**Kick-off: robotic fibre laser welding cell**

Our dealers sell to job shops that weld steel assemblies in small batches. They want a cell they can install ready to work: a six-axis arm with a laser welding head, a tilt-and-turn positioner and a fixture table. Plan for 100 cells a year. Laser source, chiller and control cabinets are supplied separately.

**Arm**
- Carries 60 kg, centred 150 mm ahead of the flange and up to 150 mm off its axis, since dealers also fit other tools. Flange to ISO 9409-1-100-6-M8.
- Reaches at least 1.8 m to the wrist centre and works all round its foot.
- The three main axes turn at 90°/s or faster. Repeatability 0.1 mm.

**Positioner**
- Carries 400 kg, centred 150 mm above the plate and up to 100 mm off its axis. Work up to 700 mm across.
- Tilts 80° each way at 80°/s or faster, and turns far enough for a closed circular seam in one run.

**Table**
- Carries 1,500 kg on at least 1,000 × 700 mm, and takes 28 mm tooling on a 100 mm grid.

**Head**
- Up to 6 kW at 1,080 nm from a 100 µm fibre with a QBH plug; spot 0.2 to 0.3 mm.
- Camera view along the beam. Protective glasses are changed in the cell with the lenses left in place.

**Site**
- Both work surfaces are 650 to 900 mm above the floor. Every axis holds its load when power fails.
- Standing equipment fits 2.4 × 3.5 m, the arm's swing aside. No single lift exceeds one tonne.
- Supplies: 400 V three-phase, cooling water at 4 bar, air at 6 bar. Expect spatter and fume.

**Cost and making**
Works cost should stay under €85,000. We have sheet-metal, machining, welding, paint and assembly shops. Regular suppliers cover forgings, iron and aluminium castings, mouldings, extrusions, gears, grinding, heat treatment, stampings, springs and circuit boards.

---

## What the loads ask

I put the flange 170 mm ahead of the wrist centre. The 60 kg then acts at √(320² + 150²) = 353 mm, or 208 N m; the wrist's own parts bring that to about 220. At full stretch the load hangs 2.04 m from the shoulder axis, which is 1,200 N m. I estimate 1,700 N m more for the links, so the shoulder must hold about 2,900 N m.

The positioner's plate lies 383 mm above its tilt axis. The work acts at √(533² + 100²) = 542 mm, or 2,130 N m, and the moving parts add about 300. Fixtures tend to grow, so I also check a load centred 200 mm up on the turn axis: 2,590 N m.

## Three units on one floor

One frame under everything would keep the factory alignment. But the equipment alone weighs about 1,250 kg, already over the one-tonne lift. Arm, positioner and table therefore stand separately, and the dealer aligns them on site. They and the junction box cover 2.1 × 3.1 m.

The links are 350 mm out, 850 mm long, and 820 mm along by 145 mm across, which gives 2,033 mm to the wrist centre. With the head upright the beam reaches 2.28 m from the arm's vertical axis. The farthest table corner is 2.21 m away, so the arm works there almost straight.

The positioner could have a bearing at each end. That needs a second machined stand just where the table begins. I use one stand and let the tilt reducer's main bearing carry the overhang.

## Motors large enough to drop the counterweight

Every main joint has a cycloidal reducer with its own main bearing, for stiffness and low backlash. I allow 0.8 for losses.

| Axis | Motor × ratio × 0.8 | Needed |
|---|---|---|
| A1 | 27 × 140 = 3,020 N m | acceleration only |
| A2 | 27 × 175 = 3,780 N m | 2,900 |
| A3 | 14 × 140 = 1,570 N m | about 900 |
| Tilt | 18 × 189 = 2,720 N m | 2,430 |
| Turn | 14 × 140, rated at 750 N m | 392 |

An 18 N m motor at the shoulder would give only 2,520 N m and would need a counterbalance. The larger motor costs less than that extra mechanism and its upkeep. The tilt needs a 3,100 N m reducer, since the 1,960 N m size used at A3 falls short.

## Three drives through one forearm

Motors at the wrist would be simple. But 15.6 kg moved some 0.9 m forward adds about 140 N m at elbow and shoulder, and puts the motors near the spatter. I set all three behind the elbow and run concentric shafts forward: a 40 mm tube for A4, a 25 mm tube for A6 and a 12 mm shaft for A5. The A5 shaft is weakest at its 8.2 mm neck, where 4.8 N m gives 44 MPa. It is 42CrMo4, hardened and ground.

Belts and mitre gears take their share, so here I allow 0.7 overall. A4 gives 4.8 × 55 × 1.25 × 0.7 = 231 N m and A5 gives 4.8 × 73 × 0.7 = 245, against 220. A6 needs 88 N m and has a 140 N m reducer. A motor belt pulls 4.8 N m / 25.5 mm = 190 N; I expect 14 mm belts to bear about 450 N, still to be tested. A4's peak of 550 N m already pulls that much, so a wider belt or a lower peak must be settled before release.

## Castings for a hundred a year

Welded boxes would need many plates, and heat treatment before boring. Die-casting tools don't pay at this volume. Sand castings give closed, curved sections from modest patterns. They ask for at least 1° of draft on the outside, 3 mm of machining stock on most faces, and openings for the cores.

Base and positioner stand are cast iron. Column, link arm and tilting housing are ductile iron. Arm housing, fork and swing body are A356 aluminium, because their weight hangs on the shoulder. The link arm is roughly a 178 × 214 mm box with 12 mm walls: 2,900 N m over 536 cm³ is about 5 MPa, so stiffness governs it.

## A stop beyond one full turn

Working all round the foot means that A1 passes 360°, so a fixed stop can't serve. A post on the column throws a trailing lever over, and the lever meets a buffer 187° either way. The 43.8 mm post is mild steel. Its plastic moment, 235 × 43.8³ / 6 = 3.3 kN m over a lever of about 60 mm, yields near 55 kN. After a full-speed crash it is renewed. It is meant to spare the castings; their stress at that force is still to be worked out.

## A beam that runs across the flange

If the beam lay on the flange axis, the fibre plug would stand where the flange is. The head is therefore an upright stack in front of it. A 75 mm collimator and a 200 mm focusing lens give 100 µm × 200 / 75 = 0.27 mm.

The blocks are aluminium 6061 bar, 74 mm square, or 74 × 80 mm at the camera. They are bored, drilled and joined by pins and long screws. A round and a diamond pin at each joint keep the optics in line. A cover glass above the collimator and another below the focusing lens sit in drawers, each held by two M3 screws. A dichroic plate turns light from the work to the camera. Water passes three of the blocks and the fibre plug, and five 1.5 mm air jets cross the beam under the lower glass.

## A flat table from one plate

The top is 25 mm S355, 1,200 × 800 mm, with 96 holes cut small by laser and milled to 28 mm. Taken as a beam over 1,000 mm with 72% of its width left, 1,500 kg in the middle gives 62 MPa, against a yield of 345, and 2 mm of sag; on four separate legs both come out somewhat higher. A 40 mm plate would sag 0.5 mm but weigh about 105 kg more. I keep 25 mm, and heavy work goes over the legs.

## Leads that turn with the arm

Round A1 the motor and resolver leads lie singly in an energy chain of 93 mm radius, 7.7 times the thickest lead. A hose takes the remaining leads up through the link arm. The process conduit, 48 mm across, is clamped only at the head and slides through four laser-cut guides with 56 mm holes. A closed carrier with ball-jointed links takes the turn axis's leads over the tilt.

A board in the junction box reads all eight resolvers. Motors, reducers, bearings, belts, mitre gears, optics, seals and cable parts are bought.

## Assembly and service

The column hangs from three eye bolts while its reducer, base and foot are screwed on from below. That puts people under a hung load, so an assembly stand must carry the castings before anyone reaches beneath; it must be designed before release and adds to the tooling cost. Link arm and arm housing follow. The wrist drive is built on its plate on the bench, where the motor belts are tensioned in plain view, and slides in from behind. The positioner is built outward from its anchored stand, and the table from its legs up. Each brake comes off with its motor, and the joint is then free to drop. Props for arm and positioner must be sized for the loaded joints before release, and stand in place before a motor is unbolted. After a motor change a 6 mm gauge pin zeroes the axis; A4 and A6 take a gauge with two pins.

## Check against the brief

- **Arm load:** met in drive torque on the estimated weights, except at A4. There 231 against 220 N m is too close to count as shown: wrist weights and losses must be confirmed, or the ratio raised. The reducer bearings' tilting moments are to be confirmed. The flange follows the standard.
- **Reach and swing:** met by the arm, 2,033 mm and 370°; how the process conduit follows the full swing is to be tested.
- **Arm speed:** met in short moves; A2 is slowest at 102°/s. At that speed its 5 kW motor gives 2,230 N m continuously, so a full load at full stretch draws on peak torque.
- **Repeatability:** to be tested.
- **Positioner load:** met in drive torque, 2,720 against 2,430 N m in tilt and 750 against 392 in turn. The main bearings' tilting moments are to be confirmed.
- **700 mm work:** met for work centred on the plate; it clears the floor by 60 mm at full tilt and the table by 56 mm. Shifted 100 mm off the axis, it would overlap the table by 44 mm and, at the full 90°, the floor by 40 mm; at the 80° asked for it clears the floor by 33 mm. The buyer must say whether such work occurs; if so, the positioner has to stand farther from the table, and its tilt be limited to 80° for that work.
- **Positioner travel:** met, 90° each way and 380° of turn. The tilt reaches 95°/s, with a full load on peak torque.
- **Table:** size, grid and load met, with a sag of 2 mm or a little more.
- **Work heights:** met, 730 and 793 mm.
- **Holding without power:** met by spring-applied brakes. The shoulder's holds 32 × 175 = 5,600 N m, the tilt's 4,540 and A4's 344.
- **Head:** spot, fibre plug, camera and glass change met. Heating at 6 kW is to be tested.
- **Floor and lifts:** met; the arm is the heaviest lift at an estimated 700 kg.
- **Supplies:** 400 V met; water and air flow to be tested.
- **Spatter and fume:** to be tested. Fume extraction isn't in the model yet, nor is a laser-tight enclosure with an interlocked door. The beam must stay off without that enclosure; who supplies both is an open question to the buyer.
- **Cost:** not costed; a full costing against the €85,000 is due before release. Sand castings, shared reducer sizes, one wrist motor size, the plain table plate and laser-cut guides serve it.

The main compromise is the process conduit. It has no retractor, so with it fitted A4 and A6 must stay within half a turn of centre, also taken together, since their turns add when the wrist is straight. Turning farther could tear the laser fibre inside, so the controller limits each axis, and the sum of both, to 180° each way; the dealer sets and checks this before the first run with the conduit. The A1 post is a part to be sacrificed, and the far table corner leaves little reach in hand. Safe assembly from below and safe motor changes are still missed: the model lacks the assembly stand and the props.

design.py (build123d, millimetres) builds the pieces and their assembly, and ends with product, the parts list, where each made piece names the folder of its shop programs. Its other words: bodies: what moves as one, the first standing still; joins: how the copies of a body hold; joints: a tree, each at 0 in the pose drawn; stops: copies that meet at the end of a range; loops: pins that close a linkage; couples: gears, screws, belts and cables; followers: pushed along until they touch; cables: drawn only; order: each copy with the way it comes from, and how far; show: about six seconds of the product at work; stands: false if it is held, hung or bolted down; mounted: what a wall, door or bench holds; carries: the load of its use; yearly: how many are made in a year; spec: the ratings, loads, sizes and flows of such a product; drives: what moves each axis; tools: tool points with their payload. Part 1 of 7:

FILE: design.py
"""Robotic fibre laser welding cell: six-axis 60 kg arm with welding head, tilt-and-turn positioner and fixture table."""

import math
from bisect import bisect
from functools import cache
from itertools import accumulate
from types import SimpleNamespace as Sizes

from build123d import *


def ring(pcd, count, start=0.0, at=(0, 0)):
    """Evenly spaced spots on a pitch circle."""
    turns = [math.radians(start + 360 * k / count) for k in range(count)]
    return [(at[0] + pcd / 2 * math.cos(t), at[1] + pcd / 2 * math.sin(t)) for t in turns]


def corners(u, v, at=(0, 0)):
    """Four spots, u and v to each side."""
    return [(at[0] + a * u, at[1] + b * v) for a, b in ((1, 1), (-1, 1), (-1, -1), (1, -1))]


def polar(r, angle):
    return r * math.cos(math.radians(angle)), r * math.sin(math.radians(angle))


# ---- Shop standards
STOCK, RIDGE = 3, 6  # machining stock on castings; on the ridge of a drafted face
DRAFT = math.tan(math.radians(1.5))
PRINT = 45  # cores run out this far past an opening
PLAY = 0.04  # comes off a pilot
TIGHT, SNUG = 0.02, 0.01  # come off a hub's bore, and off a ball bearing's seat
LEAD = 0.6  # lead-in chamfer
BREAK = 0.5  # chamfer on the cut edges that a hand meets
SPLINE_PLAY = 0.03  # comes off a spline's teeth
PITCH = {3: 0.5, 4: 0.7, 5: 0.8, 6: 1, 8: 1.25, 10: 1.5, 12: 1.75, 16: 2, 20: 2.5, 24: 3, 40: 1.5}
CLEAR = {3: 3.4, 4: 4.5, 5: 5.5, 6: 6.6, 8: 9, 10: 11, 12: 13.5, 16: 17.5, 20: 22}
HEAD_D = {3: 5.5, 4: 7, 5: 8.5, 6: 10, 8: 13, 10: 16, 12: 18, 16: 24, 20: 30}  # ISO 4762

# ---- Axes and pose
SHOULDER_OUT, SHOULDER_UP, LINK_L, FOREARM_UP, FOREARM_L, FLANGE_OUT = 350, 815, 850, 145, 820, 170
ROBOT_AT, BASE_YAW = (-345, 1600), -103
A1, A2, A3, A4, A5, A6 = 27.5, 66.5, 107, 12, 41.1, -9.1  # A2 from the horizontal, A3 from the link arm's line, A5 upward
POSITIONER_AT, TILT_UP, TURN_OUT = (-1270, 600), 410, 264
# Mastering: a gauge pin drops through reamed holes in both links at A1 0, A2 90, A3 90, A5 0, Tilt 0 and Turn 0;
# at A4 0 and A6 90 a gauge with two pins bridges the joint from below
ZERO_PIN, ZERO_SPAN, A1_ZERO, A4_ZERO, A5_ZERO, A6_ZERO, TURN_ZERO = 6, 50, polar(244, 225), 505, polar(52, 23), 108, (0, 120)

# ---- Bought drives; z = 0 is the face that seats
LARGE = Sizes(flange=340, thick=20, pcd=312, count=24, screw=12, pilot=280, deep=72, neck=244, back=97, nose=280,
              output=250, face=35, spigot=120, out_pcd=200, out_count=12, out_screw=16, shaft=56, zero=160)
MEDIUM = Sizes(flange=310, thick=18, pcd=284, count=24, screw=10, pilot=240, deep=40, neck=192, back=60, nose=256,
               output=224, face=32, spigot=100, out_pcd=170, out_count=12, out_screw=12, shaft=44, zero=148)
HEAVY = Sizes(**{**vars(MEDIUM), "deep": 54, "neck": 236, "shaft": 50})  # wider discs and a larger motor flange, for the tilt
HOLLOW = Sizes(flange=158, thick=12, pcd=142, count=12, screw=6, pilot=124, deep=30, nose=126,
               output=116, face=23, spigot=60, out_pcd=84, out_count=8, out_screw=8, shaft=50)
FLAT = Sizes(flange=132, thick=13, pcd=118, count=12, screw=5, pilot=104, deep=16, nose=106,
             output=96, face=20, spigot=0, out_pcd=76, out_count=6, out_screw=8, shaft=24, recess=38, pin=polar(38, 38))
SMALL = Sizes(flange=122, thick=12, pcd=110, count=12, screw=5, pilot=90, deep=30, nose=98,
              output=92, face=32, spigot=40, out_pcd=78, out_count=6, out_screw=6, shaft=24)
SPIGOT_H = 5
# Motor flanges to IEC 72; rotor: diameter and length of the magnet drum
BIG_MOTOR = Sizes(side=190, body=184, long=250, lug=16, pilot=180, pcd=215, screw=12, shaft=32, out=58, key=10, rotor=(100, 110))
MID_MOTOR = Sizes(side=150, body=142, long=200, lug=14, pilot=130, pcd=165, screw=10, shaft=24, out=45, key=8, rotor=(80, 80))
TILT_MOTOR, TURN_MOTOR = Sizes(**{**vars(BIG_MOTOR), "long": 162, "rotor": (100, 74)}), Sizes(**{**vars(MID_MOTOR), "long": 310})
WRIST_MOTOR = Sizes(side=96, body=88, long=170, lug=9, pilot=80, pcd=100, screw=6, shaft=19, out=58, key=6, rotor=(52, 62))
MOTOR_SPIGOT = 3

# ---- Foot and base; heights from the foot plate's underside
PAD_SIZE, PAD_T, PAD_OUT = (190, 190), 25, 345
FOOT_T, FOOT_BLANK, FOOT_LUG, FOOT_LUG_W, FOOT_BORE = 29.2, 30, 365, 150, 380  # ground on both sides
FOOT_BOLT_R, FOOT_BOLT_SPAN, FOOT_PIN_R, ANCHOR_R, ANCHOR_SPAN = 315, 90, 335, 405, 115
BASE_D, BASE_TOP, BASE_WALL, BASE_PCD, BASE_SCREWS = 518, 486, 14, 440, 12
TROUGH_Z, PEDESTAL_D, PEDESTAL_FOOT, BASE_RIBS, RIB_T = 228, 270, 320, 8, 12  # cable trough round A1, and the ribs under it
HARNESS_D, HARNESS_BEND, HARNESS_AT, HARNESS_R, WAY_D, WAY_OFFSETS = (28, 19), 94, 270, 206, 66, (13, -16.5)  # power, resolvers
# Round A1 the leads lie singly in a side-bow energy chain, which rolls on a sheet liner; its brackets stand at these angles on base and column
CHAIN = Sizes(r=202, w=56, high=28, foot=0, head=40, top=430, bracket=40, t=2, screws=[(-14, 0), (14, 0)])
LINER = Sizes(d=468, bore=340, t=2, start=-8, end=259, screw=253)
HAND_HOLE = Sizes(size=(110, 130), z=355, cover=(152, 172), t=3, screws=corners(66, 76))  # on a second pad like the rear one
BASE_PINS, BASE_PIN_D, BASE_PIN_L, BASE_PIN_IN = [polar(BASE_PCD / 2, t) for t in (0, 150)], 12, 30, 16  # a round and a diamond pin
HARNESS_WAY, FOOT_EARTH = polar(HARNESS_R, HARNESS_AT), (-250, 130)
REAR_PAD = Sizes(w=160, cast=267, box=-261, stop=-256)  # for the connector box and the A1 stop
BASE_BOX_Z = 140
BASE_BOX_SCREWS = corners(68, 50, (0, BASE_BOX_Z))
# A1 turns more than once round: the column's post throws a trailing lever over, which meets a buffer at 187 degrees either way
TRAIL = Sizes(z=285, long=172, root=32, tip=14, t=25, swing=28, buffer_at=135, buffer=80, screws=corners(55, 62, (0, 337)))
# The post is mild steel and stands deep in its socket: it bends at about 55 kN, takes the 1900 J of a full-speed crash in 35 mm, and is then renewed
STOP_POST = Sizes(r=294, d=44, play=0.2, long=72, socket=64, groove=40, groove_at=44, groove_w=11, ear=50)
STOP_BUSH = Sizes(d=40, long=27, flange=56, lip=5, screw=20)
COLUMN_Z = 497
PEDESTAL_Z = COLUMN_Z - LARGE.face

# ---- Rotating column; rows: z, x from, x to, y from, y to, fullness
DISC_D, DISC_T, BARREL_D, A2_SEAT, BARREL_END, COLUMN_WALL = 530, 22, 380, -27, 125, 14
COLUMN_ROWS = [(508, -245, 250, -228, 236, 2.1), (545, -218, 272, -168, 222, 2.3), (605, -182, 355, -80, 192, 2.7), (680, -125, 440, -30, 156, 3.3),
               (760, -35, 470, -21, 131, 4), (850, 85, 470, -19, 117, 4), (935, 215, 430, -18, 108, 4)]
PLINTH_Z, A1_WELL, A2_WELL, COLUMN_WAY, HOSE_WAY = 655, 276, 284, (HARNESS_R, 0), (180, 578)
POCKET_PAD, POCKET_AT, POCKET_SCREWS = 267, (110, 548), (112, 20)  # side beam: face, centre and bolt spacing
POCKET_SIZE, POCKET_L, POCKET_WALL, POCKET_PLATE, POCKET_DROP = (180, 80), 473, 5, 10, 26
A2_STOP = (178, 222, 152, 204.4, -122)  # radii, angles and reach of the stop boss
HOSE_BOSS = -140  # face for the arm hose's elbow
# Threads for eye bolts: three M16 in the column carry the whole robot, and M12 in base, link arm and arm housing each casting
BARREL_EYE, DISC_EYES = (SHOULDER_OUT, 80, SHOULDER_UP + BARREL_D / 2 - 5), [(-150, side * 185, 541) for side in (-1, 1)]
BASE_EYES, LINK_EYE, ARM_EYE, EYE_THREAD = ring(LARGE.out_pcd, 2), (430, -225, 115), (60, 0, 240), 28
ARM_EYE_THREAD, ARM_EYE_BOSS = 22, 34  # blind, which keeps dust and water out of the belt room

# ---- Link arm; rows: x, y from, y to, half depth, fullness
LINK_ROWS = [(-149, -205, -152, 18, 2.5), (-136, -232, -138, 61, 3), (-102, -264, -130, 109, 3.5), (-52, -293, -128, 139, 4), (0, -311, -128, 148, 4),
             (100, -326, -132, 138, 4.2), (250, -328, -141, 119, 4.5), (450, -326, -148, 107, 4.5), (640, -323, -147, 109, 4.5),
             (760, -306, -140, 127, 4.8), (850, -283, -136, 139, 5), (920, -266, -136, 120, 5), (967, -255, -138, 76, 5), (988, -249, -142, 20, 5)]
LINK_WALL, LOWER_HUB_D, UPPER_HUB_D, LOWER_CUP, UPPER_CUP, HUB_FLOOR = 12, 272, 264, 236, 226, 30
A3_SEAT = -95
LINK_LOW, LINK_HIGH = A2_SEAT - LARGE.face, A3_SEAT - MEDIUM.face  # the two faces on the reducers
LINK_PAD, LINK_GUIDES, GUIDE_SCREWS = -327, (232, 667), 30
A2_BUFFERS, A2_BUFFER_TURNS = [(("-Z", 26), (200, -96)), (("+Z", 24), (186, -96))], (240.5, 0)  # each lands square on the column's boss
HOSE_CLAMP = Sizes(seat=-305, long=24, w=80, high=70, at=43)  # inside, on the screws of each guide
A3_STOP = [(-91, 221, 12, 63), (-76, 204, 48, 64), (0, 208, 62, 68), (40, 215, 44, 66), (82, 229, 12, 63)]  # z, distance from A3, size
BUFFER = (40, 26, 8)  # diameter, height, stud

# ---- Arm housing; rows: x, z from, z to, half width, fullness
ARM_BACK, ARM_FRONT, ARM_WALL, ARM_BORE = -178, 460, 11, 120
ARM_ROWS = [(ARM_BACK - RIDGE, -72, 238, 91, 8), (-100, -128, 240, 91, 8), (0, -150, 242, 91, 8), (100, -122, 242, 91, 7), (200, -42, 241, 91, 5.5),
            (290, 26, 239, 90, 4), (380, 54, 235, 89, 2.5), (ARM_FRONT + RIDGE, 57, 233, 88, 2)]
ARM_HUB_D, A3_WELL, ARM_PAD, ARM_GUIDES = 324, 202, 246, (-112, 246)
HOSE_PORT, HOSE_PAD, PLUG_AT, PLUG_D = (288, 128), -97, (-118, 158), 40
A3_BUFFERS = [(("+Z", 118), (172, -120)), (("-Z", 36), (215, -120))]
GUARD = Sizes(d=50, wall=2, start=-135, seat=28, bush=21.8)  # keeps the leads off the drive tubes; the wrist housing shuts its bush in
LOW_MOTOR_Y, LOW_MOTOR_Z = 50, 36  # for a 420 mm belt
WRIST_MOTORS = {"A4": (LOW_MOTOR_Y, LOW_MOTOR_Z), "A5": (0, FOREARM_UP), "A6": (-LOW_MOTOR_Y, LOW_MOTOR_Z)}
BELT_MOTORS, SLIDING_SCREW = ("A4", "A6"), 5  # M5 in the 6.6 flange holes lets these slide 0.8 each way to tension their belts
PLATE_T, PLATE_SCREWS = 16, [(-64, 208), (64, 208), (-72, 135), (72, 135), (-52, -49), (52, -49)]
PLATE_PINS, PLATE_WAY, A3_WAY = [(-28, 218), (0, -44)], (65, 172), (200, 70)
PLATE_SLOT, A3_WAY_D = (28, 44), 38  # the 26 mm motor plugs pass beside their leads, and slit grommets close the ways after them
BELT_PORTS, BELT_PORT_D = [(-56, 98), (56, 98)], 20  # over the outer run of each motor belt, to read its tension

# ---- Conduit guides
GUIDE_T, GUIDE_BEND, GUIDE_FOOT, GUIDE_W, GUIDE_HOLE, GUIDE_SCREW_AT = 4, 4, 30, 92, 56, -16
LINK_GUIDE, ARM_GUIDE = Sizes(out=90, d=136), Sizes(out=72, d=128)

# ---- Wrist
WRIST_D, A4_SEAT = 176, 512
FORK_BACK = A4_SEAT + HOLLOW.face - FOREARM_L
FORK_ROWS = [(FORK_BACK - RIDGE, 86, 86, 2), (-240, 86, 87, 2.05), (-180, 83, 89, 2.3), (-120, 78, 90, 3), (-60, 75, 90, 4.5), (0, 76, 90, 6),
             (38, 66, 90, 6), (63, 42, 88, 6), (75, 13, 84, 6)]  # x, half height, half width, fullness
CROTCH, CHEEK_IN, CHEEK_OUT, BELT_FLOOR, FORK_FLOOR, CHAMBER_MOUTH = -118, 63, 94, 75, -262, 100
A5_APEX, A6_APEX = -150, -210
FLUTE = Sizes(start=-272, end=-168, d=56, at=(83, 71))  # a hollow on each upper flank
CHEEK_BELTS = {"A5": Sizes(way="-", apex=A5_APEX, idler=17.2, length=470), "A6": Sizes(way="+", apex=A6_APEX, idler=21.3, length=585)}
IDLER = Sizes(d=35, bore=17, w=14, seat=12, collar=2.7, throw=2.5)  # bearing 63003 on an eccentric hub, which sets the belt's length by 1 mm each way
BELT_ROOM, COVER_RIM, COVER_T, PLUG_SEAT, OIL_PLUGS = (47, 36), 9, 4, 78, [(-215, 0), (-170, 0)]
CAP = Sizes(d=88, t=2, hole=54, spots=ring(72, 8, 22.5))
GEAR_COVER, GEAR_COVER_T, GEAR_COVER_SCREWS, GEAR_COVER_BEVEL = 104, 8, corners(42, 42), 5
# The swing body's nose lands flat on a flank of this buffer on the gear cover; the upper screw is also the oil level plug
A5_BUFFER = Sizes(w=48, base=3, flank=[(0, 47), (12.5, 45.5), (38, 23)], screws=[(0, 38), (0, -38)])
CROTCH_RELIEF = Sizes(w=72, deep=12, start=55, end=72)  # lets the A6 reducer's flange pass while the buffer gives
COVER_PILOT, GLAND, GEAR_CORD = 5.5, (104, 3.2), 2.5  # the gear cover's spigot, and the room and cord of its O-ring
TIP_BEARING = Sizes(d=22, bore=10, w=6, at=A5_APEX - 10, boss=29, shim=8.4)  # 6900 in the gear cover, just ahead of the A5 pinion
SLEEVE = Sizes(d=40, nose=5.5, seal=22, seal_at=68)  # centres the A5 reducer in its cheek and carries the shaft's seal
CHEEK_CLAMPS = [polar(49.5, t) for t in (135, 174, 225)]  # washers that hold the cheek bearing in
SWING_PLUGS = [(("-X", -65), (8, 0)), (("-Z", -65), (0, 8))]  # filler and drain
SWING_D, NOSE_D, A6_SEAT = 136, 122, 118
A5_SEAT, CHEEK_SEAT = FLAT.face - CHEEK_IN, 89.97  # P7, which stays tight in warm aluminium
CARTRIDGE = Sizes(nose=52, bore=28 - SNUG, start=42, seat=61, flange=70, end=73, spots=ring(61, 4, 45))
MITRE = Sizes(module=2, teeth=24, face=10, hub_end=40, key_at=33, shaft_end=19)
BELT_PITCH, BELT_W, BELT_T, PULLEY_W, PULLEY_FLANGE = 5, 14, 1.6, 16.2, 1.2
GROOVE = Sizes(deep=2.2, r=1.6, flare=8, tip=0.45)  # HTD 5M
CHEEK_TEETH, SMALL_TEETH, BIG_TEETH, CHEEK_PULLEY = 32, 32, 40, 76
THRUST = Sizes(d=42, w=4, float=0.8)  # the A4 tube floats between this bearing, on the A6 pulley, and the end of its spline in the reducer
A6_PULLEY = ARM_BACK + 2
A4_PULLEY = A6_PULLEY + PULLEY_W + THRUST.w + 1
SET_SCREW = Sizes(m=5, length=8, at=8)  # holds a motor belt's pulley along its shaft
MOTOR_FACE = ARM_BACK - PLATE_T
THIN_KEY, SQUARE_KEY, MOTOR_KEY, KEY_L = (5, 3, 1.9), (4, 4, 2.5), (6, 6, 3.5), 12  # DIN 6885: width, height, depth in the shaft
# Sliding splines; the neck behind each is the hob's run-out
A4_SPLINE, A5_SPLINE = Sizes(module=1, teeth=38, long=24, neck=35.2), Sizes(module=0.8, teeth=13, long=20, neck=8.2)
RUN_OUT, NEEDLE_W, END_SEAL_W = 12, 16, 3
A4_TUBE = Sizes(d=40, bore=28, start=A4_PULLEY - 1, end=A4_SEAT - 6, key=THIN_KEY, keys=[A4_PULLEY + PULLEY_W / 2])
A6_TUBE = Sizes(d=25, bore=16, start=ARM_BACK - 7, end=FOREARM_L + A6_APEX - MITRE.shaft_end, seat=24, key=THIN_KEY,
                keys=[A6_PULLEY + PULLEY_W / 2, FOREARM_L + A6_APEX - MITRE.key_at])
A5_SHAFT = Sizes(d=12, bore=0, start=MOTOR_FACE - 26, end=FOREARM_L + A5_APEX - MITRE.shaft_end, seat=11, key=SQUARE_KEY,
                 keys=[FOREARM_L + A5_APEX - MITRE.key_at])
GEAR_SEAT, FRONT_NEEDLE = MITRE.hub_end - MITRE.shaft_end, A6_TUBE.end - END_SEAL_W - 0.5 - NEEDLE_W
RETAINER = Sizes(d=59.5, bore=33.5, t=2, recess=7.2)  # between the A4 reducer's spigot and the front bearing of the A6 tube
# Bearings 6805: the front one locates the A6 tube, the rear one lets it float
TUBE_BEARING = Sizes(d=37, inner=28.8, balls=32, w=7, front=FOREARM_L + FORK_BACK + RETAINER.recess, float=0.5)
SNAP_RING = Sizes(d=27.7, t=1.2, groove=24.2, groove_w=1.3)  # SW 25, on each side of the front bearing
SNAP_GROOVES = [TUBE_BEARING.front - SNAP_RING.t, TUBE_BEARING.front + TUBE_BEARING.w + SNAP_RING.t - SNAP_RING.groove_w]
NEEDLE_SEAT = 18 - 1.5 * SNUG  # N6, for the drawn cups HK1216
TUBE_SEAL = Sizes(d=32, w=4, mouth=40)  # goes in from the gear chamber, after an anvil in its bore has backed that bearing for the tube
END_CAP = Sizes(d=25, w=7)  # shuts the bore in the A6 reducer's output, through which an anvil backs the input shaft for its gear
JOURNAL, SEAL_TRACK = 12.01, 15  # k5, for bearings 6001; the tracks of the seals are hardened and plunge-ground
CROSS_KEYS, STEADY_AT = (MITRE.key_at, CHEEK_PULLEY + PULLEY_W / 2), 200
FLANGE = Sizes(d=125, pcd=100, count=6, screw=8, pin=8, centre=63, deep=7)  # ISO 9409-1-100-6-M8

# ---- Welding head; origin on the beam, level with the flange
BLOCK, BLOCK_R, HEAD_BACK_T, ADAPTER_T, SPACER_T, TIES = 74, 3, 12, 14, 35, corners(28, 28)
HEAD_OUT = FLANGE_OUT + SPACER_T + ADAPTER_T + HEAD_BACK_T + BLOCK / 2
HEAD_Z = Sizes(top=90, collimator=54, cube=-34, focus=-100, window=-168, knife=-248, end=-308)  # top of each block
CUBE_W, CUBE_BORE, CUBE_COVER_T, CUBE_SCREWS = 80, 56, 4, corners(35.5, 17)
CUBE_MID = (HEAD_Z.cube + HEAD_Z.focus) / 2
OPTIC_D, BEAM_D, LENS_T, GLASS_T, RING_T, RING_THREAD = 30, 25, 9, 5, 5, 32
# The lenses stand 75 from the fibre and 200 from the work, each plus 1.5 for its cover glass
COLLIMATOR_SEAT, FOCUS_SEAT = (("-Z", HEAD_Z.cube), 44), (("+Z", HEAD_Z.window), 24)
BLOCK_PINS, CUBE_PINS, PLATE_DOWELS, QBH_PILOT = [(0, -30), (0, 30)], [(-30, CUBE_MID), (30, CUBE_MID)], [(-46, -70), (46, -70)], 28
COMBINER, COMBINER_TILT, MIRROR = (50, 3, 56), -45, (22, 32, 3)  # turn the light from the work toward the camera
DRAWER = Sizes(w=36, t=12, back=-21, lip=54, lip_t=6, screws=21.5, ring=26.5, cord=2, gland=1.6)  # an O-ring seals each side
DRAWER_GROOVE, RAMP = (32.4, 27.2), 1.3  # the lower ring is stretched over its groove's inner wall; ramps of 30 degrees lead both rings in
HEAD_MOUNT, HEAD_SCREWS, HEAD_GUIDE_SCREWS = corners(46, 76, (0, -25)), [(y, z) for z in (-6, -118) for y in (-14, 14)], [(-25, 86), (25, 86)]
CAMERA_Y, ELBOW_T, RECEPTACLE_SCREWS = -104, 40, ring(54, 4)
ELBOW_SCREWS = [[(x, z) for x in (-14, 14)] for z in (HEAD_Z.cube - 7, HEAD_Z.focus + 7)]
WATER_WAY, WATER_PORTS, CUBE_WATER, CUBE_PORTS, WINDOW_PORT = (10, 28), (38, 2), (10, 34), (-57, -88), (19, -206)  # passages
GAS_PORT, AIR_PORT = (0, -221), (0, -278)
JET = Sizes(face=8, back=14, holes=[(x, AIR_PORT[1]) for x in range(-8, 9, 4)], screws=[(x, AIR_PORT[1]) for x in (-16, 16)])
KNIFE_T, KNIFE_SCREWS, SPLASH_T, SPLASH_SCREWS = 44, corners(13, 27), 3, [(-14, 0), (14, 0)]
# These screws blank off the threads for accessories
FRONT_SCREWS = {"collimator": corners(20, 34, (0, 10)), "focus": corners(20, 14, (0, -124)), "window": corners(20, 20, (0, -204))}
HEAD_GUIDE = Sizes(at=(105, 208), d=132)
CONDUIT_D, CONDUIT_WAY, CONDUIT_SCREWS = 48, (1, -0.08, -0.36), ring(88, 2, 0, HEAD_GUIDE.at)  # its clamp behind the head guide
CONDUIT_END, END_SLEEVE = (36, 97, 172), Sizes(long=108, root=62, tip=54, window=36)
HOSE_D, HOSE_BORE, HOSE_THREAD, HOSE_RING = 42, 33, 40, Sizes(d=56, long=28)  # divisible corrugated conduit NW 36, in M40 x 1.5 fittings
HOSE_ELBOW = Sizes(neck=14, r=55, turn=45, socket=44, swivel=12)
GAS_HOSE = [(68, -273), (80, -293), (118, -306), (162, -316), (186, -347), (172, -380), (125, -387), (92, -388)]

# ---- Positioner; origin on the tilt axis, in the stand's inner face
STAND_W, STAND_T, STAND_WALL, STAND_SOLE, TILT_SEAT, STAND_WINDOW = 450, 174, 12, 25, 12, 330
STAND_COVER = Sizes(d=404, high=44, wall=6, pcd=372, count=8, rim=10, rib=8, corner=12)
STAND_FEET, STAND_ANCHORS = 286, corners(52, 260, (-STAND_T / 2, 0))  # feet at both ends
LEDGE, STAND_RIB = Sizes(out=118, z=-285, w=126, h=54, seat=-264), Sizes(w=220, t=16)  # the rib ties both walls behind the ledge
STOP_BLOCK = Sizes(start=46, w=112, foot=24, t=25, root=10.5, screws=corners(20, 40, (82, 0)))  # a T on the ledge, whose blade the buffers meet
STOP_END, STOP_BOSS, STAND_BOX_AT = Sizes(w=50, t=16, low=-282), Sizes(d=50, long=30, z=-252, span=24), (-105, -344)
STOP_SCREWS, STAND_EYES = ring(STOP_BOSS.span, 2, 0, (0, STOP_BOSS.z)), [(-68, 12), (-40, 12)]  # two screws blank the threads for lifting
TILT_FACE, TURN_SEAT, TILT_HUB_D, COLLAR_D = TILT_SEAT + MEDIUM.face, 215, 300, 344
TILT_WALL, TURN_WELL, DRIVER_WAY = 13, 220, 202  # the nose is open in line with the tilt screws
TILT_ROWS = [(TILT_FACE + 7, -140, 184, 156, 4), (110, -124, 190, 161, 5), (180, -96, 192, 164, 6), (264, -60, 192, 165, 6.5),
             (340, -26, 192, 146, 6),
             (400, -6, 190, 98, 5), (420, -4, 184, 46, 4)]  # x, z from, z to, half width, fullness
TILT_BUFFER, BRUSH_PAD, BRUSH_SCREWS = (84, 204, 46), -176, [(TURN_OUT - 45, 172), (TURN_OUT + 45, 172)]
TURN_FACE, FACE_TOP, FACE_D, FACE_T, SKIRT_H, SKIRT_T = TURN_SEAT + MEDIUM.face, 383, 530, 24.6, 130, 3
FACE_BLANK = 25  # its top is ground
HUB_PIN_AT = 220
HUB = Sizes(d=260, bore=210, floor=22, spots=ring(236, 6, 10), let_in=3, pin=polar(118, HUB_PIN_AT))
FIXTURE_SPOTS, FACE_BORE = ring(150, 6, 40), 50
# The cable carrier's links bend and twist on ball joints; its foot is screwed to the stand and its head to the tilting housing's nose
CARRIER = Sizes(head=(468, 0, 96), yaw=13.7, size=72, pitch=38, ball=32, bore=46, lip=6.5, swing=16,
                climbs=[0] * 4 + [7.5 * k for k in range(1, 12)] + [90] * 5)
NOSE_PAD = Sizes(x=424, screws=[(-34, 116), (34, 116)])
LEAD_WAYS = [(10, (5.4, 8)), (7, (-6, 8)), (10, (0, -8))]  # turn power, turn resolver and earth, in the carrier
SKIRT_NOTCH = Sizes(w=3, deep=28, at=-84)  # marks the plate's zero

# ---- Table
TABLE, TABLE_H, TABLE_T, GRID, TABLE_HOLE = (1200, 800), 730, 25, 100, 28  # 28 mm fixture system
LEGS, LEG_D = corners(500, 300), 76
LEG_WALL, LEG_PLATE, LEG_PLATE_T, LEG_SCREWS = 4, 100, 10, ring(110, 4)
COLLAR_Z, COLLAR_H, LEG_COLLAR_D = 66, 28, 102
KNOB_H, KNOB_NECK = 60, (24, 50, 14)
WORK_AT, CLAMP_OUT, CLAMP_UP, CLAMP_PAD = (0, -50), 150, 23, 84
CUP, JAW = Sizes(foot=44, neck=30, rim=66, high=70, wall=2), Sizes(w=70, high=62, nose=13, front=27)  # the work's straight neck

# ---- Junction box
BOX_AT, BOX_YAW, BOX_Z, BOX, BOX_T, BOX_BEND, BOX_LIP = (-628, 2540), 14.5, 414, (256, 270, 204), 2, 2, 22
POST, POST_WALL, DUCT_HOLE, POST_PLATE, POST_PLATE_T, POST_SPOTS = 80, 4, 60, 160, 8, corners(62, 62)
BOARD, BOARD_R, BOARD_T, BOARD_HOLES, BOARD_Z, STANDOFF, STANDOFF_D = (140, 100), 3, 1.6, [(u, v) for u in (-64, 0, 64)
        for v in (-44, 44)], 100, 10, 4.2
RESOLVER_PLUGS, DATA_PLUG = [(u, v) for v in (41, -41) for u in (-45, -19, 19, 45)], (60, 18)
BOX_SOCKETS = {"Motor socket": (-35, 138), "Data socket": (35, 138)}
BOX_DRIP, TRAY_WAYS = 6, [(HARNESS_D[0], (8, 10)), (HARNESS_D[1], (-14, -6)), (8, (6, -17))]


# ================================================================ Features
# A face is (the way it looks, its level); spots on it are (y, z), (x, z) or (x, y).
SKETCH_PLANE = {"X": Plane.YZ, "Y": Plane.XZ, "Z": Plane.XY}
CUTS = []  # the machined features of the piece in hand, in their order


def normal(way):
    return Vector(*(float(way[0] + "1") * (axis == way[1]) for axis in "XYZ"))


def point(axis, level, u=0, v=0):
    return Vector(*{"X": (level, u, v), "Y": (u, level, v), "Z": (u, v, level)}[axis])


def spot(face, u=0, v=0):
    """A place on a face, with z out of the metal."""
    way, level = face
    return Plane(point(way[1], level, u, v), SKETCH_PLANE[way[1]].x_dir, normal(way)).location


def under(face, depth):
    return face[0], face[1] - depth * float(face[0][0] + "1")


def spun(profile):
    """A solid of revolution about z from (radius, z) corners."""
    return Solid.revolve(Face(Wire.make_polygon([(r, 0, z) for r, z in profile])), 360, Axis.Z)


def rod(axis, steps, at=(0, 0)):
    """A round body along an axis, from (level, diameter) steps."""
    profile = [(0, steps[0][0]), *((d / 2, level) for level, d in steps if d), (0, steps[-1][0])]
    return spun(profile).moved(spot(("+" + axis, 0), *at))


def block(x0, x1, y0, y1, z0, z1):
    return Solid.make_box(x1 - x0, y1 - y0, z1 - z0, Plane((x0, y0, z0)))


def prism(axis, sketch, start, end):
    """A sketch, drawn square to an axis, from one level to another."""
    faces = [f.moved(Pos(point(axis, start)) * SKETCH_PLANE[axis].location) for f in sketch.faces()]
    return Compound([Solid.extrude(f, point(axis, end - start)) for f in faces])


def drafted(axis, outline, levels, parting=0):
    """A cast boss: outline(shrink) lofted along the pull, falling away from the parting."""
    wires = [outline(DRAFT * abs(v - parting)).faces()[0].outer_wire().moved(Pos(point(axis, v)) * SKETCH_PLANE[axis].location) for v in levels]
    return Solid.make_loft(wires, ruled=True)


def ridged(solid, pull, *faces):
    """Drafts the ends that lie along the pull: each keeps its level on the parting and falls away from there."""
    far = 1500
    roof = Face(Wire.make_polygon([(u, -far, z) for u, z in ((-far, -far * DRAFT), (0, 0), (far, -far * DRAFT), (far, 50), (-far, 50))]))
    return solid.cut(*(Plane(point(way[1], level), normal("+" + pull), normal(way)) * Solid.extrude(roof, (0, 2 * far, 0)) for way, level in faces))


@cache
def pad(u, v, r, at=(0, 0), shrink=0):
    with BuildSketch() as s:
        with Locations(at):
            RectangleRounded(u - 2 * shrink, v - 2 * shrink, max(r - shrink, 0.5))
    return s.sketch


def outline(points, r=0):
    with BuildSketch() as s:
        Polygon(*points, align=None)
        if r:
            fillet(s.vertices(), r)
    return s.sketch


def belt_line(a, ra, b, rb):
    """Two circles and their common tangents."""
    way, lean = math.degrees(math.atan2(b[1] - a[1], b[0] - a[0])), math.degrees(math.acos((ra - rb) / math.dist(a, b)))
    rim = lambda c, r, turn: Vector(*c) + Vector(*polar(r, way + turn))
    return Face(Wire([Edge.make_three_point_arc(rim(a, ra, lean), rim(a, ra, 180), rim(a, ra, -lean)),
                      Edge.make_line(rim(a, ra, -lean), rim(b, rb, -lean)),
                      Edge.make_three_point_arc(rim(b, rb, -lean), rim(b, rb, 0), rim(b, rb, lean)),
                      Edge.make_line(rim(b, rb, lean), rim(a, ra, lean))]))


def machined(kind, face, spots, profile, frame=Location(), **sizes):
    """frame: where a slanted face's own axes lie in the piece."""
    CUTS.append(Sizes(kind=kind, face=face, spots=spots, frame=frame, **sizes))
    add([spun(profile).moved(frame * spot(face, *at)) for at in spots], mode=Mode.SUBTRACT)


def faced(face, d, at=(0, 0), hole=0, stock=STOCK + 1):
    """A flat ring or disc, cleared of all that stands over it."""
    machined("face", face, [at], [(0, 0), (d / 2, 0), (d / 2, stock), (0, stock)], d=d, hole=hole, stock=stock)


def bored(face, d, depth, at=(0, 0), hole=0, lead=LEAD):
    """An H7 seat with its lead-in; hole is what is open before."""
    mouth = [(d / 2, -lead), (d / 2 + lead, 0)] if lead else [(d / 2, 0)]
    machined("bore", face, [at], [(0, -depth), (d / 2, -depth), *mouth, (0, 0)], d=d, depth=depth, hole=hole, lead=lead)


def chamfered(face, d):
    """The lead-in of a seat that is bored from the other side."""
    machined("lead", face, [(0, 0)], [(0, -LEAD), (d / 2, -LEAD), (d / 2 + LEAD, 0), (0, 0)], d=d, lead=LEAD)


def bevelled(face, a, b, deep, angle=120):
    """Bevels an edge with a cone of that angle, whose point runs from a to b just outside it."""
    CUTS.append(Sizes(kind="bevel", face=face, spots=[a, b], depth=deep, angle=angle))
    r, (start, end) = (deep + 0.2) * math.tan(math.radians(angle / 2)), (spot(face, *at).position for at in (a, b))
    vee = Plane(start, normal(face[0]), end - start) * Face(Wire.make_polygon([(-deep, 0), (0.2, -r), (0.2, r)]))
    add([Solid.extrude(vee, end - start), *(spun([(0, -deep), (r, 0.2), (0, 0.2)]).moved(spot(face, *at)) for at in (a, b))], mode=Mode.SUBTRACT)


def flats_in(piece, face):
    plane = Plane(spot(face))
    return [f for f in piece.faces().filter_by(plane) if plane.contains(f.center(), 0.01) and f.normal_at().dot(plane.z_dir) > 0]


def broken(piece, face, openings=False, only=lambda rim: True):
    """Chamfers the outlines of a machined face, or the rims of its openings."""
    rims = [rim for f in flats_in(piece, face) for rim in (f.inner_wires() if openings else [f.outer_wire()]) if only(rim)]
    CUTS.append(Sizes(kind="break", face=face, rims=rims, openings=openings))
    chamfer([edge for rim in rims for edge in rim.edges()], BREAK)


def tip(d, depth):
    """A drill's end: pointed up to 25 mm, flat above."""
    return [(0, -depth - d / 2 * math.tan(math.radians(20)) * (d <= 25)), (d / 2, -depth)]


def drilled(face, spots, d, depth, blind=False):
    machined("drill", face, spots, [*tip(d, depth + 0.5 * (not blind)), (d / 2, 0), (0, 0)], d=d, depth=depth, blind=blind)


def reamed(face, spots, d, depth, blind=True):
    """An H7 pin hole."""
    foot = tip(d, depth + (1 if blind else 0.5))
    machined("ream", face, spots, [*foot, (d / 2, 0), (0, 0)], d=d, depth=depth, blind=blind)


def tapped(face, spots, m, depth, blind=True, pitch=0, frame=Location()):
    pitch = pitch or PITCH[m]
    core = round((m - pitch) * 20) / 20
    foot = [*tip(core, depth + 3 * pitch), (core / 2, -depth), (m / 2, -depth)] if blind else tip(m, depth + 0.5)
    machined("tap", face, spots, [*foot, (m / 2, 0), (0, 0)], frame, d=m, depth=depth, blind=blind, pitch=pitch, core=core)


def sunk(face, spots, d, height):
    """Spot faces or counterbores whose floor is the face."""
    machined("sink", face, spots, [(0, 0), (d / 2, 0), (d / 2, height), (0, height)], d=d, height=height)


def pocket(face, sketch, depth):
    CUTS.append(Sizes(kind="pocket", face=face, sketch=sketch, depth=depth))
    add(prism(face[0][1], sketch, face[1], under(face, depth)[1]), mode=Mode.SUBTRACT)


def slotted(face, sketch, depth):
    """A through pocket, cut half way from each side."""
    CUTS.extend(Sizes(kind="pocket", face=side, sketch=sketch, depth=depth / 2 + 0.5) for side in (face, back_of(face, depth)))
    add(prism(face[0][1], sketch, face[1], under(face, depth)[1]), mode=Mode.SUBTRACT)


def toothed(face, sketch, depth, d, gaps):
    """Cuts a rim of that diameter back to the sketch; gaps: where the cutter plunges first."""
    CUTS.append(Sizes(kind="teeth", face=face, sketch=sketch, depth=depth, spots=gaps))
    rim = Face(Wire.make_circle(d / 2 + 1), [sketch.faces()[0].outer_wire()])
    add(prism(face[0][1], rim, face[1], under(face, depth)[1]), mode=Mode.SUBTRACT)


def spline_outline(size, hub=False):
    """Involute teeth at 20 degrees, one on +x; hub: the room that they have in their hub."""
    m, r, involute = size.module, size.module * size.teeth / 2, lambda a: math.tan(a) - a
    base, root, top = r * math.cos(math.radians(20)), r - m * (1 if hub else 1.25), r + m * (1.25 if hub else 1)
    half = lambda at: math.degrees((math.pi * m - 2 * SPLINE_PLAY * (not hub)) / 4 / r + involute(math.radians(20))
                                   - involute(math.acos(min(base / at, 1))))
    levels = [max(root, base), r, top]
    with BuildSketch() as s:
        with BuildLine():
            for k in range(size.teeth):
                turn, step = k * 360 / size.teeth, 360 / size.teeth
                for side in (-1, 1):
                    ThreePointArc(*(polar(at, turn + side * half(at)) for at in levels))
                    if root < base:
                        Line(*(polar(at, turn + side * half(at)) for at in (root, base)))
                ThreePointArc(*(polar(top, turn + side * half(top)) for side in (-1, 0, 1)))
                ThreePointArc(*(polar(root, turn + t) for t in (half(root), step / 2, step - half(root))))
        make_face()
    return s.sketch


def splined(size, start, end):
    """Hobs a shaft between two levels."""
    rim = Face(Wire.make_circle(size.module * size.teeth), [spline_outline(size).faces()[0].outer_wire()])
    add(prism("Z", rim, start, end), mode=Mode.SUBTRACT)


def levelled(face, sketch, stock=STOCK + 1):
    """A flat pad."""
    pocket(under(face, -stock), sketch, stock)


def profiled(axis, sketch, start, end):
    """A plate or block of that outline."""
    CUTS.append(Sizes(kind="blank", axis=axis, sketch=sketch, start=start, end=end))
    add(prism(axis, sketch, start, end))


def turned(profile):
    """The turned shape about z, from (radius, z) corners."""
    CUTS.append(Sizes(kind="turn", profile=profile))
    add(spun(profile))


def shaft_profile(outside, inside=(), c=0.5):
    """Corners of a turned piece from (diameter, from, to) steps along z, with its end edges chamfered."""
    def side(steps, sign):
        line = [p for d, a, b in steps for p in ((d / 2, a), (d / 2, b))]
        (r0, z0), (r1, z1) = line[0], line[-1]
        return [(r0 - sign * c, z0), (r0, z0 + c), *line[1:-1], (r1, z1 - c), (r1 - sign * c, z1)] if r0 and r1 else line
    return side(outside, 1) + side(inside or [(0, outside[0][1], outside[-1][2])], -1)[::-1]


def features(make):
    """The machined features of a piece."""
    CUTS.clear()
    make.__wrapped__()
    return list(CUTS)


# ================================================================ Flowing cast bodies
def section(x, y0, y1, z0, z1, n):
    """The outline across X at x, widest on the parting z = 0. n: 2 an ellipse, 6 nearly square."""
    y, half, edges = (y0 + y1) / 2, (y1 - y0) / 2, []
    for high in (z1, z0):
        lean = min(1.9 * DRAFT * abs(high), 0.6 * half)
        turns = [k * math.pi / 400 for k in range(401)]
        rise = [abs(math.sin(t)) ** (2 / n) if 0 < k < 400 else 0 for k, t in enumerate(turns)]
        fine = [Vector(x, y + (half - lean * r) * math.copysign(abs(math.cos(t)) ** (2 / n), math.cos(t)), high * r) for t, r in zip(turns, rise)]
        run = [0, *accumulate((b - a).length for a, b in zip(fine, fine[1:]))]
        steps = [(bisect(run, s := run[-1] * k / 20) - 1, s) for k in range(1, 20)]
        points = [fine[0], *(fine[i] + (fine[i + 1] - fine[i]) * ((s - run[i]) / (run[i + 1] - run[i])) for i, s in steps), fine[-1]]
        ways = [Vector(0, -lean, way * high).normalized() * (run[-1] / 20) for way in (1, -1)]
        edges.append(Edge.make_spline(points, ways, parameters=list(range(21)), scale=False))
    return Wire(edges)


def even(rows, count):
    """Rows at even steps, on curves through the given ones that never overshoot them."""
    steps = [math.hypot(b[0] - a[0], max(abs(v - u) for u, v in zip(a[1:5], b[1:5]))) for a, b in zip(rows, rows[1:])]
    rates = [[(v - u) / h for u, v in zip(a, b)] for a, b, h in zip(rows, rows[1:], steps)]
    slopes = [rates[0], *([2 * p * q / (p + q) if p * q > 0 else 0 for p, q in zip(a, b)] for a, b in zip(rates, rates[1:])), rates[-1]]
    out = []
    for i in range(count):
        s, k = i * sum(steps) / (count - 1), 0
        while k < len(steps) - 1 and s > steps[k]:
            s, k = s - steps[k], k + 1
        t, h = s / steps[k], steps[k]
        out.append([(1 + 2 * t) * (1 - t) ** 2 * a + t * (1 - t) ** 2 * h * p + t * t * (3 - 2 * t) * b + t * t * (t - 1) * h * q
                    for a, b, p, q in zip(rows[k], rows[k + 1], slopes[k], slopes[k + 1])])
    return out


def body(rows, at=Plane.XY, wall=0, span=None, count=18):
    """A smooth solid along X through rows (x, y0, y1, z0, z1, n); with wall, the room inside it between the two x of span."""
    if wall:
        fine = even(rows, 120)
        lean = lambda k, i: (fine[k + 1][i] - fine[k - 1][i]) / (fine[k + 1][0] - fine[k - 1][0])
        inner = [[r[0], *(r[i] + wall * math.hypot(1, lean(k, i)) * (1 if i % 2 else -1) for i in range(1, 5)), r[5]] for k,
                 r in enumerate(fine[1:-1], 1)]
        kept = [r for r in inner if span[0] + 3 < r[0] < span[1] - 3]
        rows = [[span[0], *kept[0][1:]], *kept[5:-5:5], [span[1], *kept[-1][1:]]]
    return Solid.make_loft([at * section(*r) for r in even(rows, count)])


ALONG_X = Plane((0, 0, 0), (1, 0, 0), (0, -1, 0))  # rows x, z, y: parted on y = 0
ALONG_Z = Plane((0, 0, 0), (0, 0, 1), (0, 1, 0))  # rows z, x, y: parted on y = 0


def case_spots(size, at=(0, 0)):
    return ring(size.pcd, size.count, 180 / size.count, at)


def output_spots(size, at=(0, 0)):
    return ring(size.out_pcd, size.out_count, 8 if size is FLAT else 15 if size is SMALL else 180 / size.out_count, at)


def reducer_seat(face, size, at=(0, 0), deep=30, stock=STOCK + 1):
    """Where a reducer's case is screwed on: face, pilot bore and ring of threads."""
    faced(face, size.flange + 8, at, size.pilot - 2 * STOCK, stock)
    bored(face, size.pilot, deep, at, size.pilot - 2 * STOCK, 1)
    tapped(face, case_spots(size, at), size.screw, 2 * size.screw)


def output_seat(face, size, d, wall, at=(0, 0), hole=0):
    """Where a link is screwed to a reducer's output: face, centring bore, holes and spot faces behind."""
    faced(face, d + 8, at, hole, 8)
    bored(face, size.spigot, SPIGOT_H + 2, at, hole, 1)
    drilled(face, output_spots(size, at), CLEAR[size.out_screw], wall + STOCK)
    sunk(back_of(face, wall), output_spots(size, at), HEAD_D[size.out_screw] + 2, STOCK + 7)


def back_of(face, wall):
    return {"+": "-", "-": "+"}[face[0][0]] + face[0][1], under(face, wall)[1]


# ================================================================ Base, column, link arm and arm housing
def lug_spots(r, span, turns=(0, 120, 240)):
    return [(Vector(r, side * span / 2).rotate(Axis.Z, t).X, Vector(r, side * span / 2).rotate(Axis.Z, t).Y) for t in turns
            for side in ((-1, 1) if span else (1,))]


def bracket_spots(angle):
    return [polar(CHAIN.r + u, angle) for u, _ in CHAIN.screws]


LINER_SCREWS = [*bracket_spots(CHAIN.foot), polar(CHAIN.r, LINER.screw)]
PAD_ANCHORS = [(ANCHOR_R - PAD_OUT, side * ANCHOR_SPAN / 2) for side in (-1, 1)]
FOOT_BOLTS, FOOT_PINS, BASE_SPOTS = lug_spots(FOOT_BOLT_R, FOOT_BOLT_SPAN), lug_spots(FOOT_PIN_R, 0, (0, 120)), ring(BASE_PCD, BASE_SCREWS, 15)


@cache
def make_floor_pad():
    with BuildPart() as p:
        profiled("Z", pad(*PAD_SIZE, 6), 0, PAD_T)
        tapped(("+Z", PAD_T), [(FOOT_BOLT_R - PAD_OUT, side * FOOT_BOLT_SPAN / 2) for side in (-1, 1)], 20, PAD_T, blind=False)
        drilled(("+Z", PAD_T), PAD_ANCHORS, CLEAR[16], PAD_T)
        reamed(("+Z", PAD_T), [(FOOT_PIN_R - PAD_OUT, 0)], 20, PAD_T, blind=False)
    return p.part


@cache
def make_foot_plate():
    with BuildSketch() as plan:
        Polygon(*[at for t in (0, 120, 240) for at in (*lug_spots(FOOT_LUG, FOOT_LUG_W, (t,)), polar(BASE_D / 2 + 22, t + 60))], align=None)
        fillet(plan.vertices(), 40)
        Circle(FOOT_BORE / 2, mode=Mode.SUBTRACT)
    with BuildPart() as p:
        ground = (FOOT_BLANK - FOOT_T) / 2
        profiled("Z", plan.sketch, -ground, FOOT_T + ground)
        sunk(("-Z", 17), BASE_SPOTS, 26, 17)
        for face in (("-Z", 0), ("+Z", FOOT_T)):
            faced(face, 2 * FOOT_LUG + 40, stock=ground)
            broken(p, face)
            broken(p, face, openings=True)
        drilled(("-Z", 0), FOOT_BOLTS, CLEAR[20], FOOT_T)
        reamed(("-Z", 0), FOOT_PINS, 20, FOOT_T, blind=False)
        drilled(("-Z", 0), BASE_SPOTS, CLEAR[16], FOOT_T)
        tapped(("+Z", FOOT_T), [FOOT_EARTH], 6, 14)
        reamed(("+Z", FOOT_T), BASE_PINS, BASE_PIN_D, BASE_PIN_IN)
    return p.part


def base_radius(z):
    return BASE_D / 2 - (z - FOOT_T) * DRAFT * 0.72


@cache
def base_outside():
    low, top = FOOT_T - STOCK, BASE_TOP
    with BuildPart() as p:
        add(spun([(0, low), (base_radius(low), low), (base_radius(top - 3), top - 3), (base_radius(top) - 3, top), (0, top)]))
        rear = drafted("Z", lambda s: pad(80, REAR_PAD.w, 18, (40 - REAR_PAD.cast, 0), 0.72 * s), (low, top - 12), low)
        add([rear, rear.rotate(Axis.Z, 90)])
        on_drum = lambda at: min(at.X, at.Y) < -BASE_D / 3 and abs(math.hypot(at.X, at.Y) - base_radius(at.Z)) < 0.1 and FOOT_T < at.Z < top - 6
        fillet([e for e in p.edges() if on_drum(e @ 0.4)], 5)
    return p.part

@cache
def base_room():
    """The hollow under the conical pedestal, between ribs that carry it down to the foot ring, and the cable trough round it."""
    low, deck, floor, bore = FOOT_T - STOCK, TROUGH_Z - BASE_WALL, PEDESTAL_Z - HUB_FLOOR - STOCK, FOOT_BORE / 2 + 5
    inner, foot, seat = lambda z: base_radius(z) - BASE_WALL, PEDESTAL_FOOT / 2, PEDESTAL_Z + STOCK
    neck, root = PEDESTAL_D / 2 - BASE_WALL, foot - BASE_WALL
    rib = prism("Y", outline([(root + 4, deck + 26), (bore + 12, FOOT_T + 20), (BASE_D / 2, FOOT_T + 20), (BASE_D / 2, deck + 26)]),
                -RIB_T / 2, RIB_T / 2)
    with BuildPart() as p:
        with BuildSketch(Plane.XZ) as s:
            Polygon((0, low - PRINT), (bore - 3, low - PRINT), (bore, low), (bore, FOOT_T + 36), (inner(80), FOOT_T + 41), (inner(deck), deck),
                    (root, deck), (neck - 2, floor), (44, floor), (44, seat + 9), (0, seat + 9), align=None)
            fillet([v for v in s.vertices() if v.X > neck - 3 and v.Y > FOOT_T + 38], 10)
        revolve(axis=Axis.Z)
        add([rib.rotate(Axis.Z, (k + 0.5) * 360 / BASE_RIBS) for k in range(BASE_RIBS)], mode=Mode.SUBTRACT)
        flanks = p.faces().filter_by(GeomType.PLANE).filter_by(lambda f: abs(f.normal_at().Z) < 0.01)
        fillet([e for f in flanks for e in f.edges().sort_by(SortBy.LENGTH)[:-1]], 4)
        add(spun([(0, seat), (PEDESTAL_D / 2, seat), (foot, TROUGH_Z + 8), (foot + 8, TROUGH_Z), (inner(TROUGH_Z) - 6, TROUGH_Z),
                  (inner(TROUGH_Z), TROUGH_Z + 6), (inner(BASE_TOP), BASE_TOP), (inner(BASE_TOP) - 2, BASE_TOP + PRINT), (0, BASE_TOP + PRINT)]))
        add(rod("Z", [(deck - 20, WAY_D), (TROUGH_Z + 25, WAY_D)], HARNESS_WAY))
    return p.part


@cache
def make_base():
    box, stop, side, h = ("-X", REAR_PAD.box), ("-X", REAR_PAD.stop), ("-Y", REAR_PAD.stop), HAND_HOLE
    with BuildPart() as p:
        add(base_outside())
        add(base_room(), mode=Mode.SUBTRACT)
        faced(("-Z", FOOT_T), BASE_D + 1, hole=FOOT_BORE)
        levelled(("-Z", FOOT_T), pad(44, REAR_PAD.w + 24, 11, (10 - REAR_PAD.cast, 0)))
        levelled(("-Z", FOOT_T), pad(REAR_PAD.w + 24, 44, 11, (0, 10 - REAR_PAD.cast)))
        tapped(("-Z", FOOT_T), BASE_SPOTS, 16, 26)
        reamed(("-Z", FOOT_T), BASE_PINS, BASE_PIN_D, BASE_PIN_IN)
        output_seat(("+Z", PEDESTAL_Z), LARGE, PEDESTAL_D, HUB_FLOOR, hole=80)
        reamed(("+Z", BASE_TOP), [A1_ZERO], ZERO_PIN, 10)
        tapped(("+Z", PEDESTAL_Z), BASE_EYES, 12, HUB_FLOOR + STOCK, blind=False)
        tapped(("+Z", TROUGH_Z), LINER_SCREWS, 6, BASE_WALL, blind=False)
        levelled(side, pad(REAR_PAD.w + 24, h.cover[1] + 18, 11, (0, h.z)), 8)
        pocket(side, pad(*h.size, 20, (0, h.z)), 26)
        tapped(side, [(x, h.z + z) for x, z in h.screws], 6, 12)
        levelled(box, pad(REAR_PAD.w + 24, 140, 11, (0, BASE_BOX_Z)), 6)
        bored(box, WAY_D, 23, (0, BASE_BOX_Z), lead=0)
        tapped(box, BASE_BOX_SCREWS, 6, 13)
        levelled(stop, pad(REAR_PAD.w + 24, 186, 11, (0, TRAIL.z + 50)), 8)
        tapped(stop, TRAIL.screws, 16, 28, blind=False)
    return p.part


@cache
def make_hand_hole_cover():
    return plate(pierced(pad(*HAND_HOLE.cover, 10), (CLEAR[6], HAND_HOLE.screws)), HAND_HOLE.t)


@cache
def make_trough_liner():
    with BuildSketch() as s:
        add(washer(LINER.d, LINER.bore))
        Polygon((0, 0), polar(LINER.d, LINER.end), polar(LINER.d, LINER.start), align=None, mode=Mode.SUBTRACT)
    return plate(pierced(s.sketch, (CLEAR[6], LINER_SCREWS)), LINER.t)


def trail_buffers():
    """Where the buffers stand, (y, z), for the lever's flank to meet them at the end of its swing."""
    lean = math.asin((TRAIL.root - TRAIL.tip) / TRAIL.long)
    out = (TRAIL.root + TRAIL.buffer / 2 - TRAIL.buffer_at * math.sin(lean)) / math.cos(lean)
    at = Vector(out, TRAIL.buffer_at).rotate(Axis.Z, -TRAIL.swing)
    return [(side * at.X, TRAIL.z + at.Y) for side in (-1, 1)]


@cache
def make_stop_plate():
    (_, _), (y, z) = trail_buffers()
    front = ("-X", REAR_PAD.stop - TRAIL.t)
    with BuildPart() as p:
        profiled("X", outline([(-78, TRAIL.z - 36), (78, TRAIL.z - 36), (y + 32, z - 20), (y + 32, z + 40), (-y - 32, z + 40), (-y - 32, z - 20)], 12),
                 front[1], REAR_PAD.stop)
        drilled(front, TRAIL.screws, CLEAR[16], TRAIL.t)
        sunk(under(front, 17), TRAIL.screws, 26, 17)
        tapped(front, [(0, TRAIL.z), *trail_buffers()], STOP_BUSH.screw, TRAIL.t, blind=False)
    return p.part


@cache
def make_trailing_stop():
    return plate(pierced(belt_line((0, 0), TRAIL.root, (0, TRAIL.long), TRAIL.tip), (STOP_BUSH.d + 0.6, [(0, 0)])), TRAIL.t)


@cache
def make_stop_bush():
    b = STOP_BUSH
    with BuildPart() as p:
        turned(shaft_profile([(b.d, 0, b.long), (b.flange, b.long, b.long + b.lip)], [(CLEAR[b.screw] - 1, 0, b.long + b.lip)]))
    return p.part


@cache
def make_stop_post():
    s = STOP_POST
    with BuildPart() as p:
        d, start, end = s.d - s.play, -s.groove_at - s.groove_w / 2, -s.groove_at + s.groove_w / 2
        turned(shaft_profile([(d, -s.socket, start), (s.groove, start, end), (d, end, s.long)], c=1))
    return p.part


A2_AT = (SHOULDER_OUT, SHOULDER_UP)
POCKET_SPOTS, POST_SCREW = corners(*POCKET_SCREWS, POCKET_AT), (STOP_POST.r, COLUMN_Z + STOP_POST.groove_at)


@cache
def column_outside():
    top = COLUMN_Z + DISC_T
    r0, r1, a0, a1, reach = A2_STOP
    stop = lambda s: outline([(SHOULDER_OUT + u, SHOULDER_UP + v) for u,
                              v in (polar(r0 + s, a0 + s / 3), polar(r1 - s, a0 + s / 3), polar(r1 + 12 - s, (a0 + a1) / 2),
                                    polar(r1 - s, a1 - s / 3),
                                                                              polar(r0 + s, a1 - s / 3), polar(r0 + 2 + s, (a0 + a1) / 2))], 5)
    with BuildPart() as p:
        add(ridged(body(COLUMN_ROWS, ALONG_Z), "Y", ("+Z", COLUMN_ROWS[-1][0] - 0.5)))
        add(ridged(rod("Z", [(COLUMN_Z - 9, DISC_D), (top - 5, DISC_D), (top + 4, DISC_D - 18)]), "Y", ("-Z", COLUMN_Z - RIDGE - 1), ("+Z", top + 3)))
        add(rod("Y", [(A2_SEAT - STOCK, BARREL_D - 8), (A2_SEAT + 2, BARREL_D - 2), (0, BARREL_D), (BARREL_END - 16, BARREL_D - 6),
                      (BARREL_END - 5, BARREL_D - 15), (BARREL_END, BARREL_D - 36)], A2_AT))
        add(drafted("Y", lambda s: pad(2 * POCKET_SCREWS[0] + 56, 2 * POCKET_SCREWS[1] + 56, 24, POCKET_AT, s), (0, POCKET_PAD + STOCK)))
        add(drafted("Y", stop, (reach, 0, 12)))
        ear, (x, y, z) = STOP_POST.ear, DISC_EYES[1]
        add(drafted("Y", lambda s: pad(120, 90, 12, (STOP_POST.r - 14, COLUMN_Z + 38), s), (-ear, 0, ear)))  # ear for the A1 stop post
        add(drafted("Y", lambda s: pad(60, 56, 12, (x, z - 20), s), (-y - 22, 0, y + 22)))  # seats of the rear eye bolts
        add(rod("Y", [(HOSE_BOSS - STOCK, 64), (-60, 70)], HOSE_WAY))
    return p.part
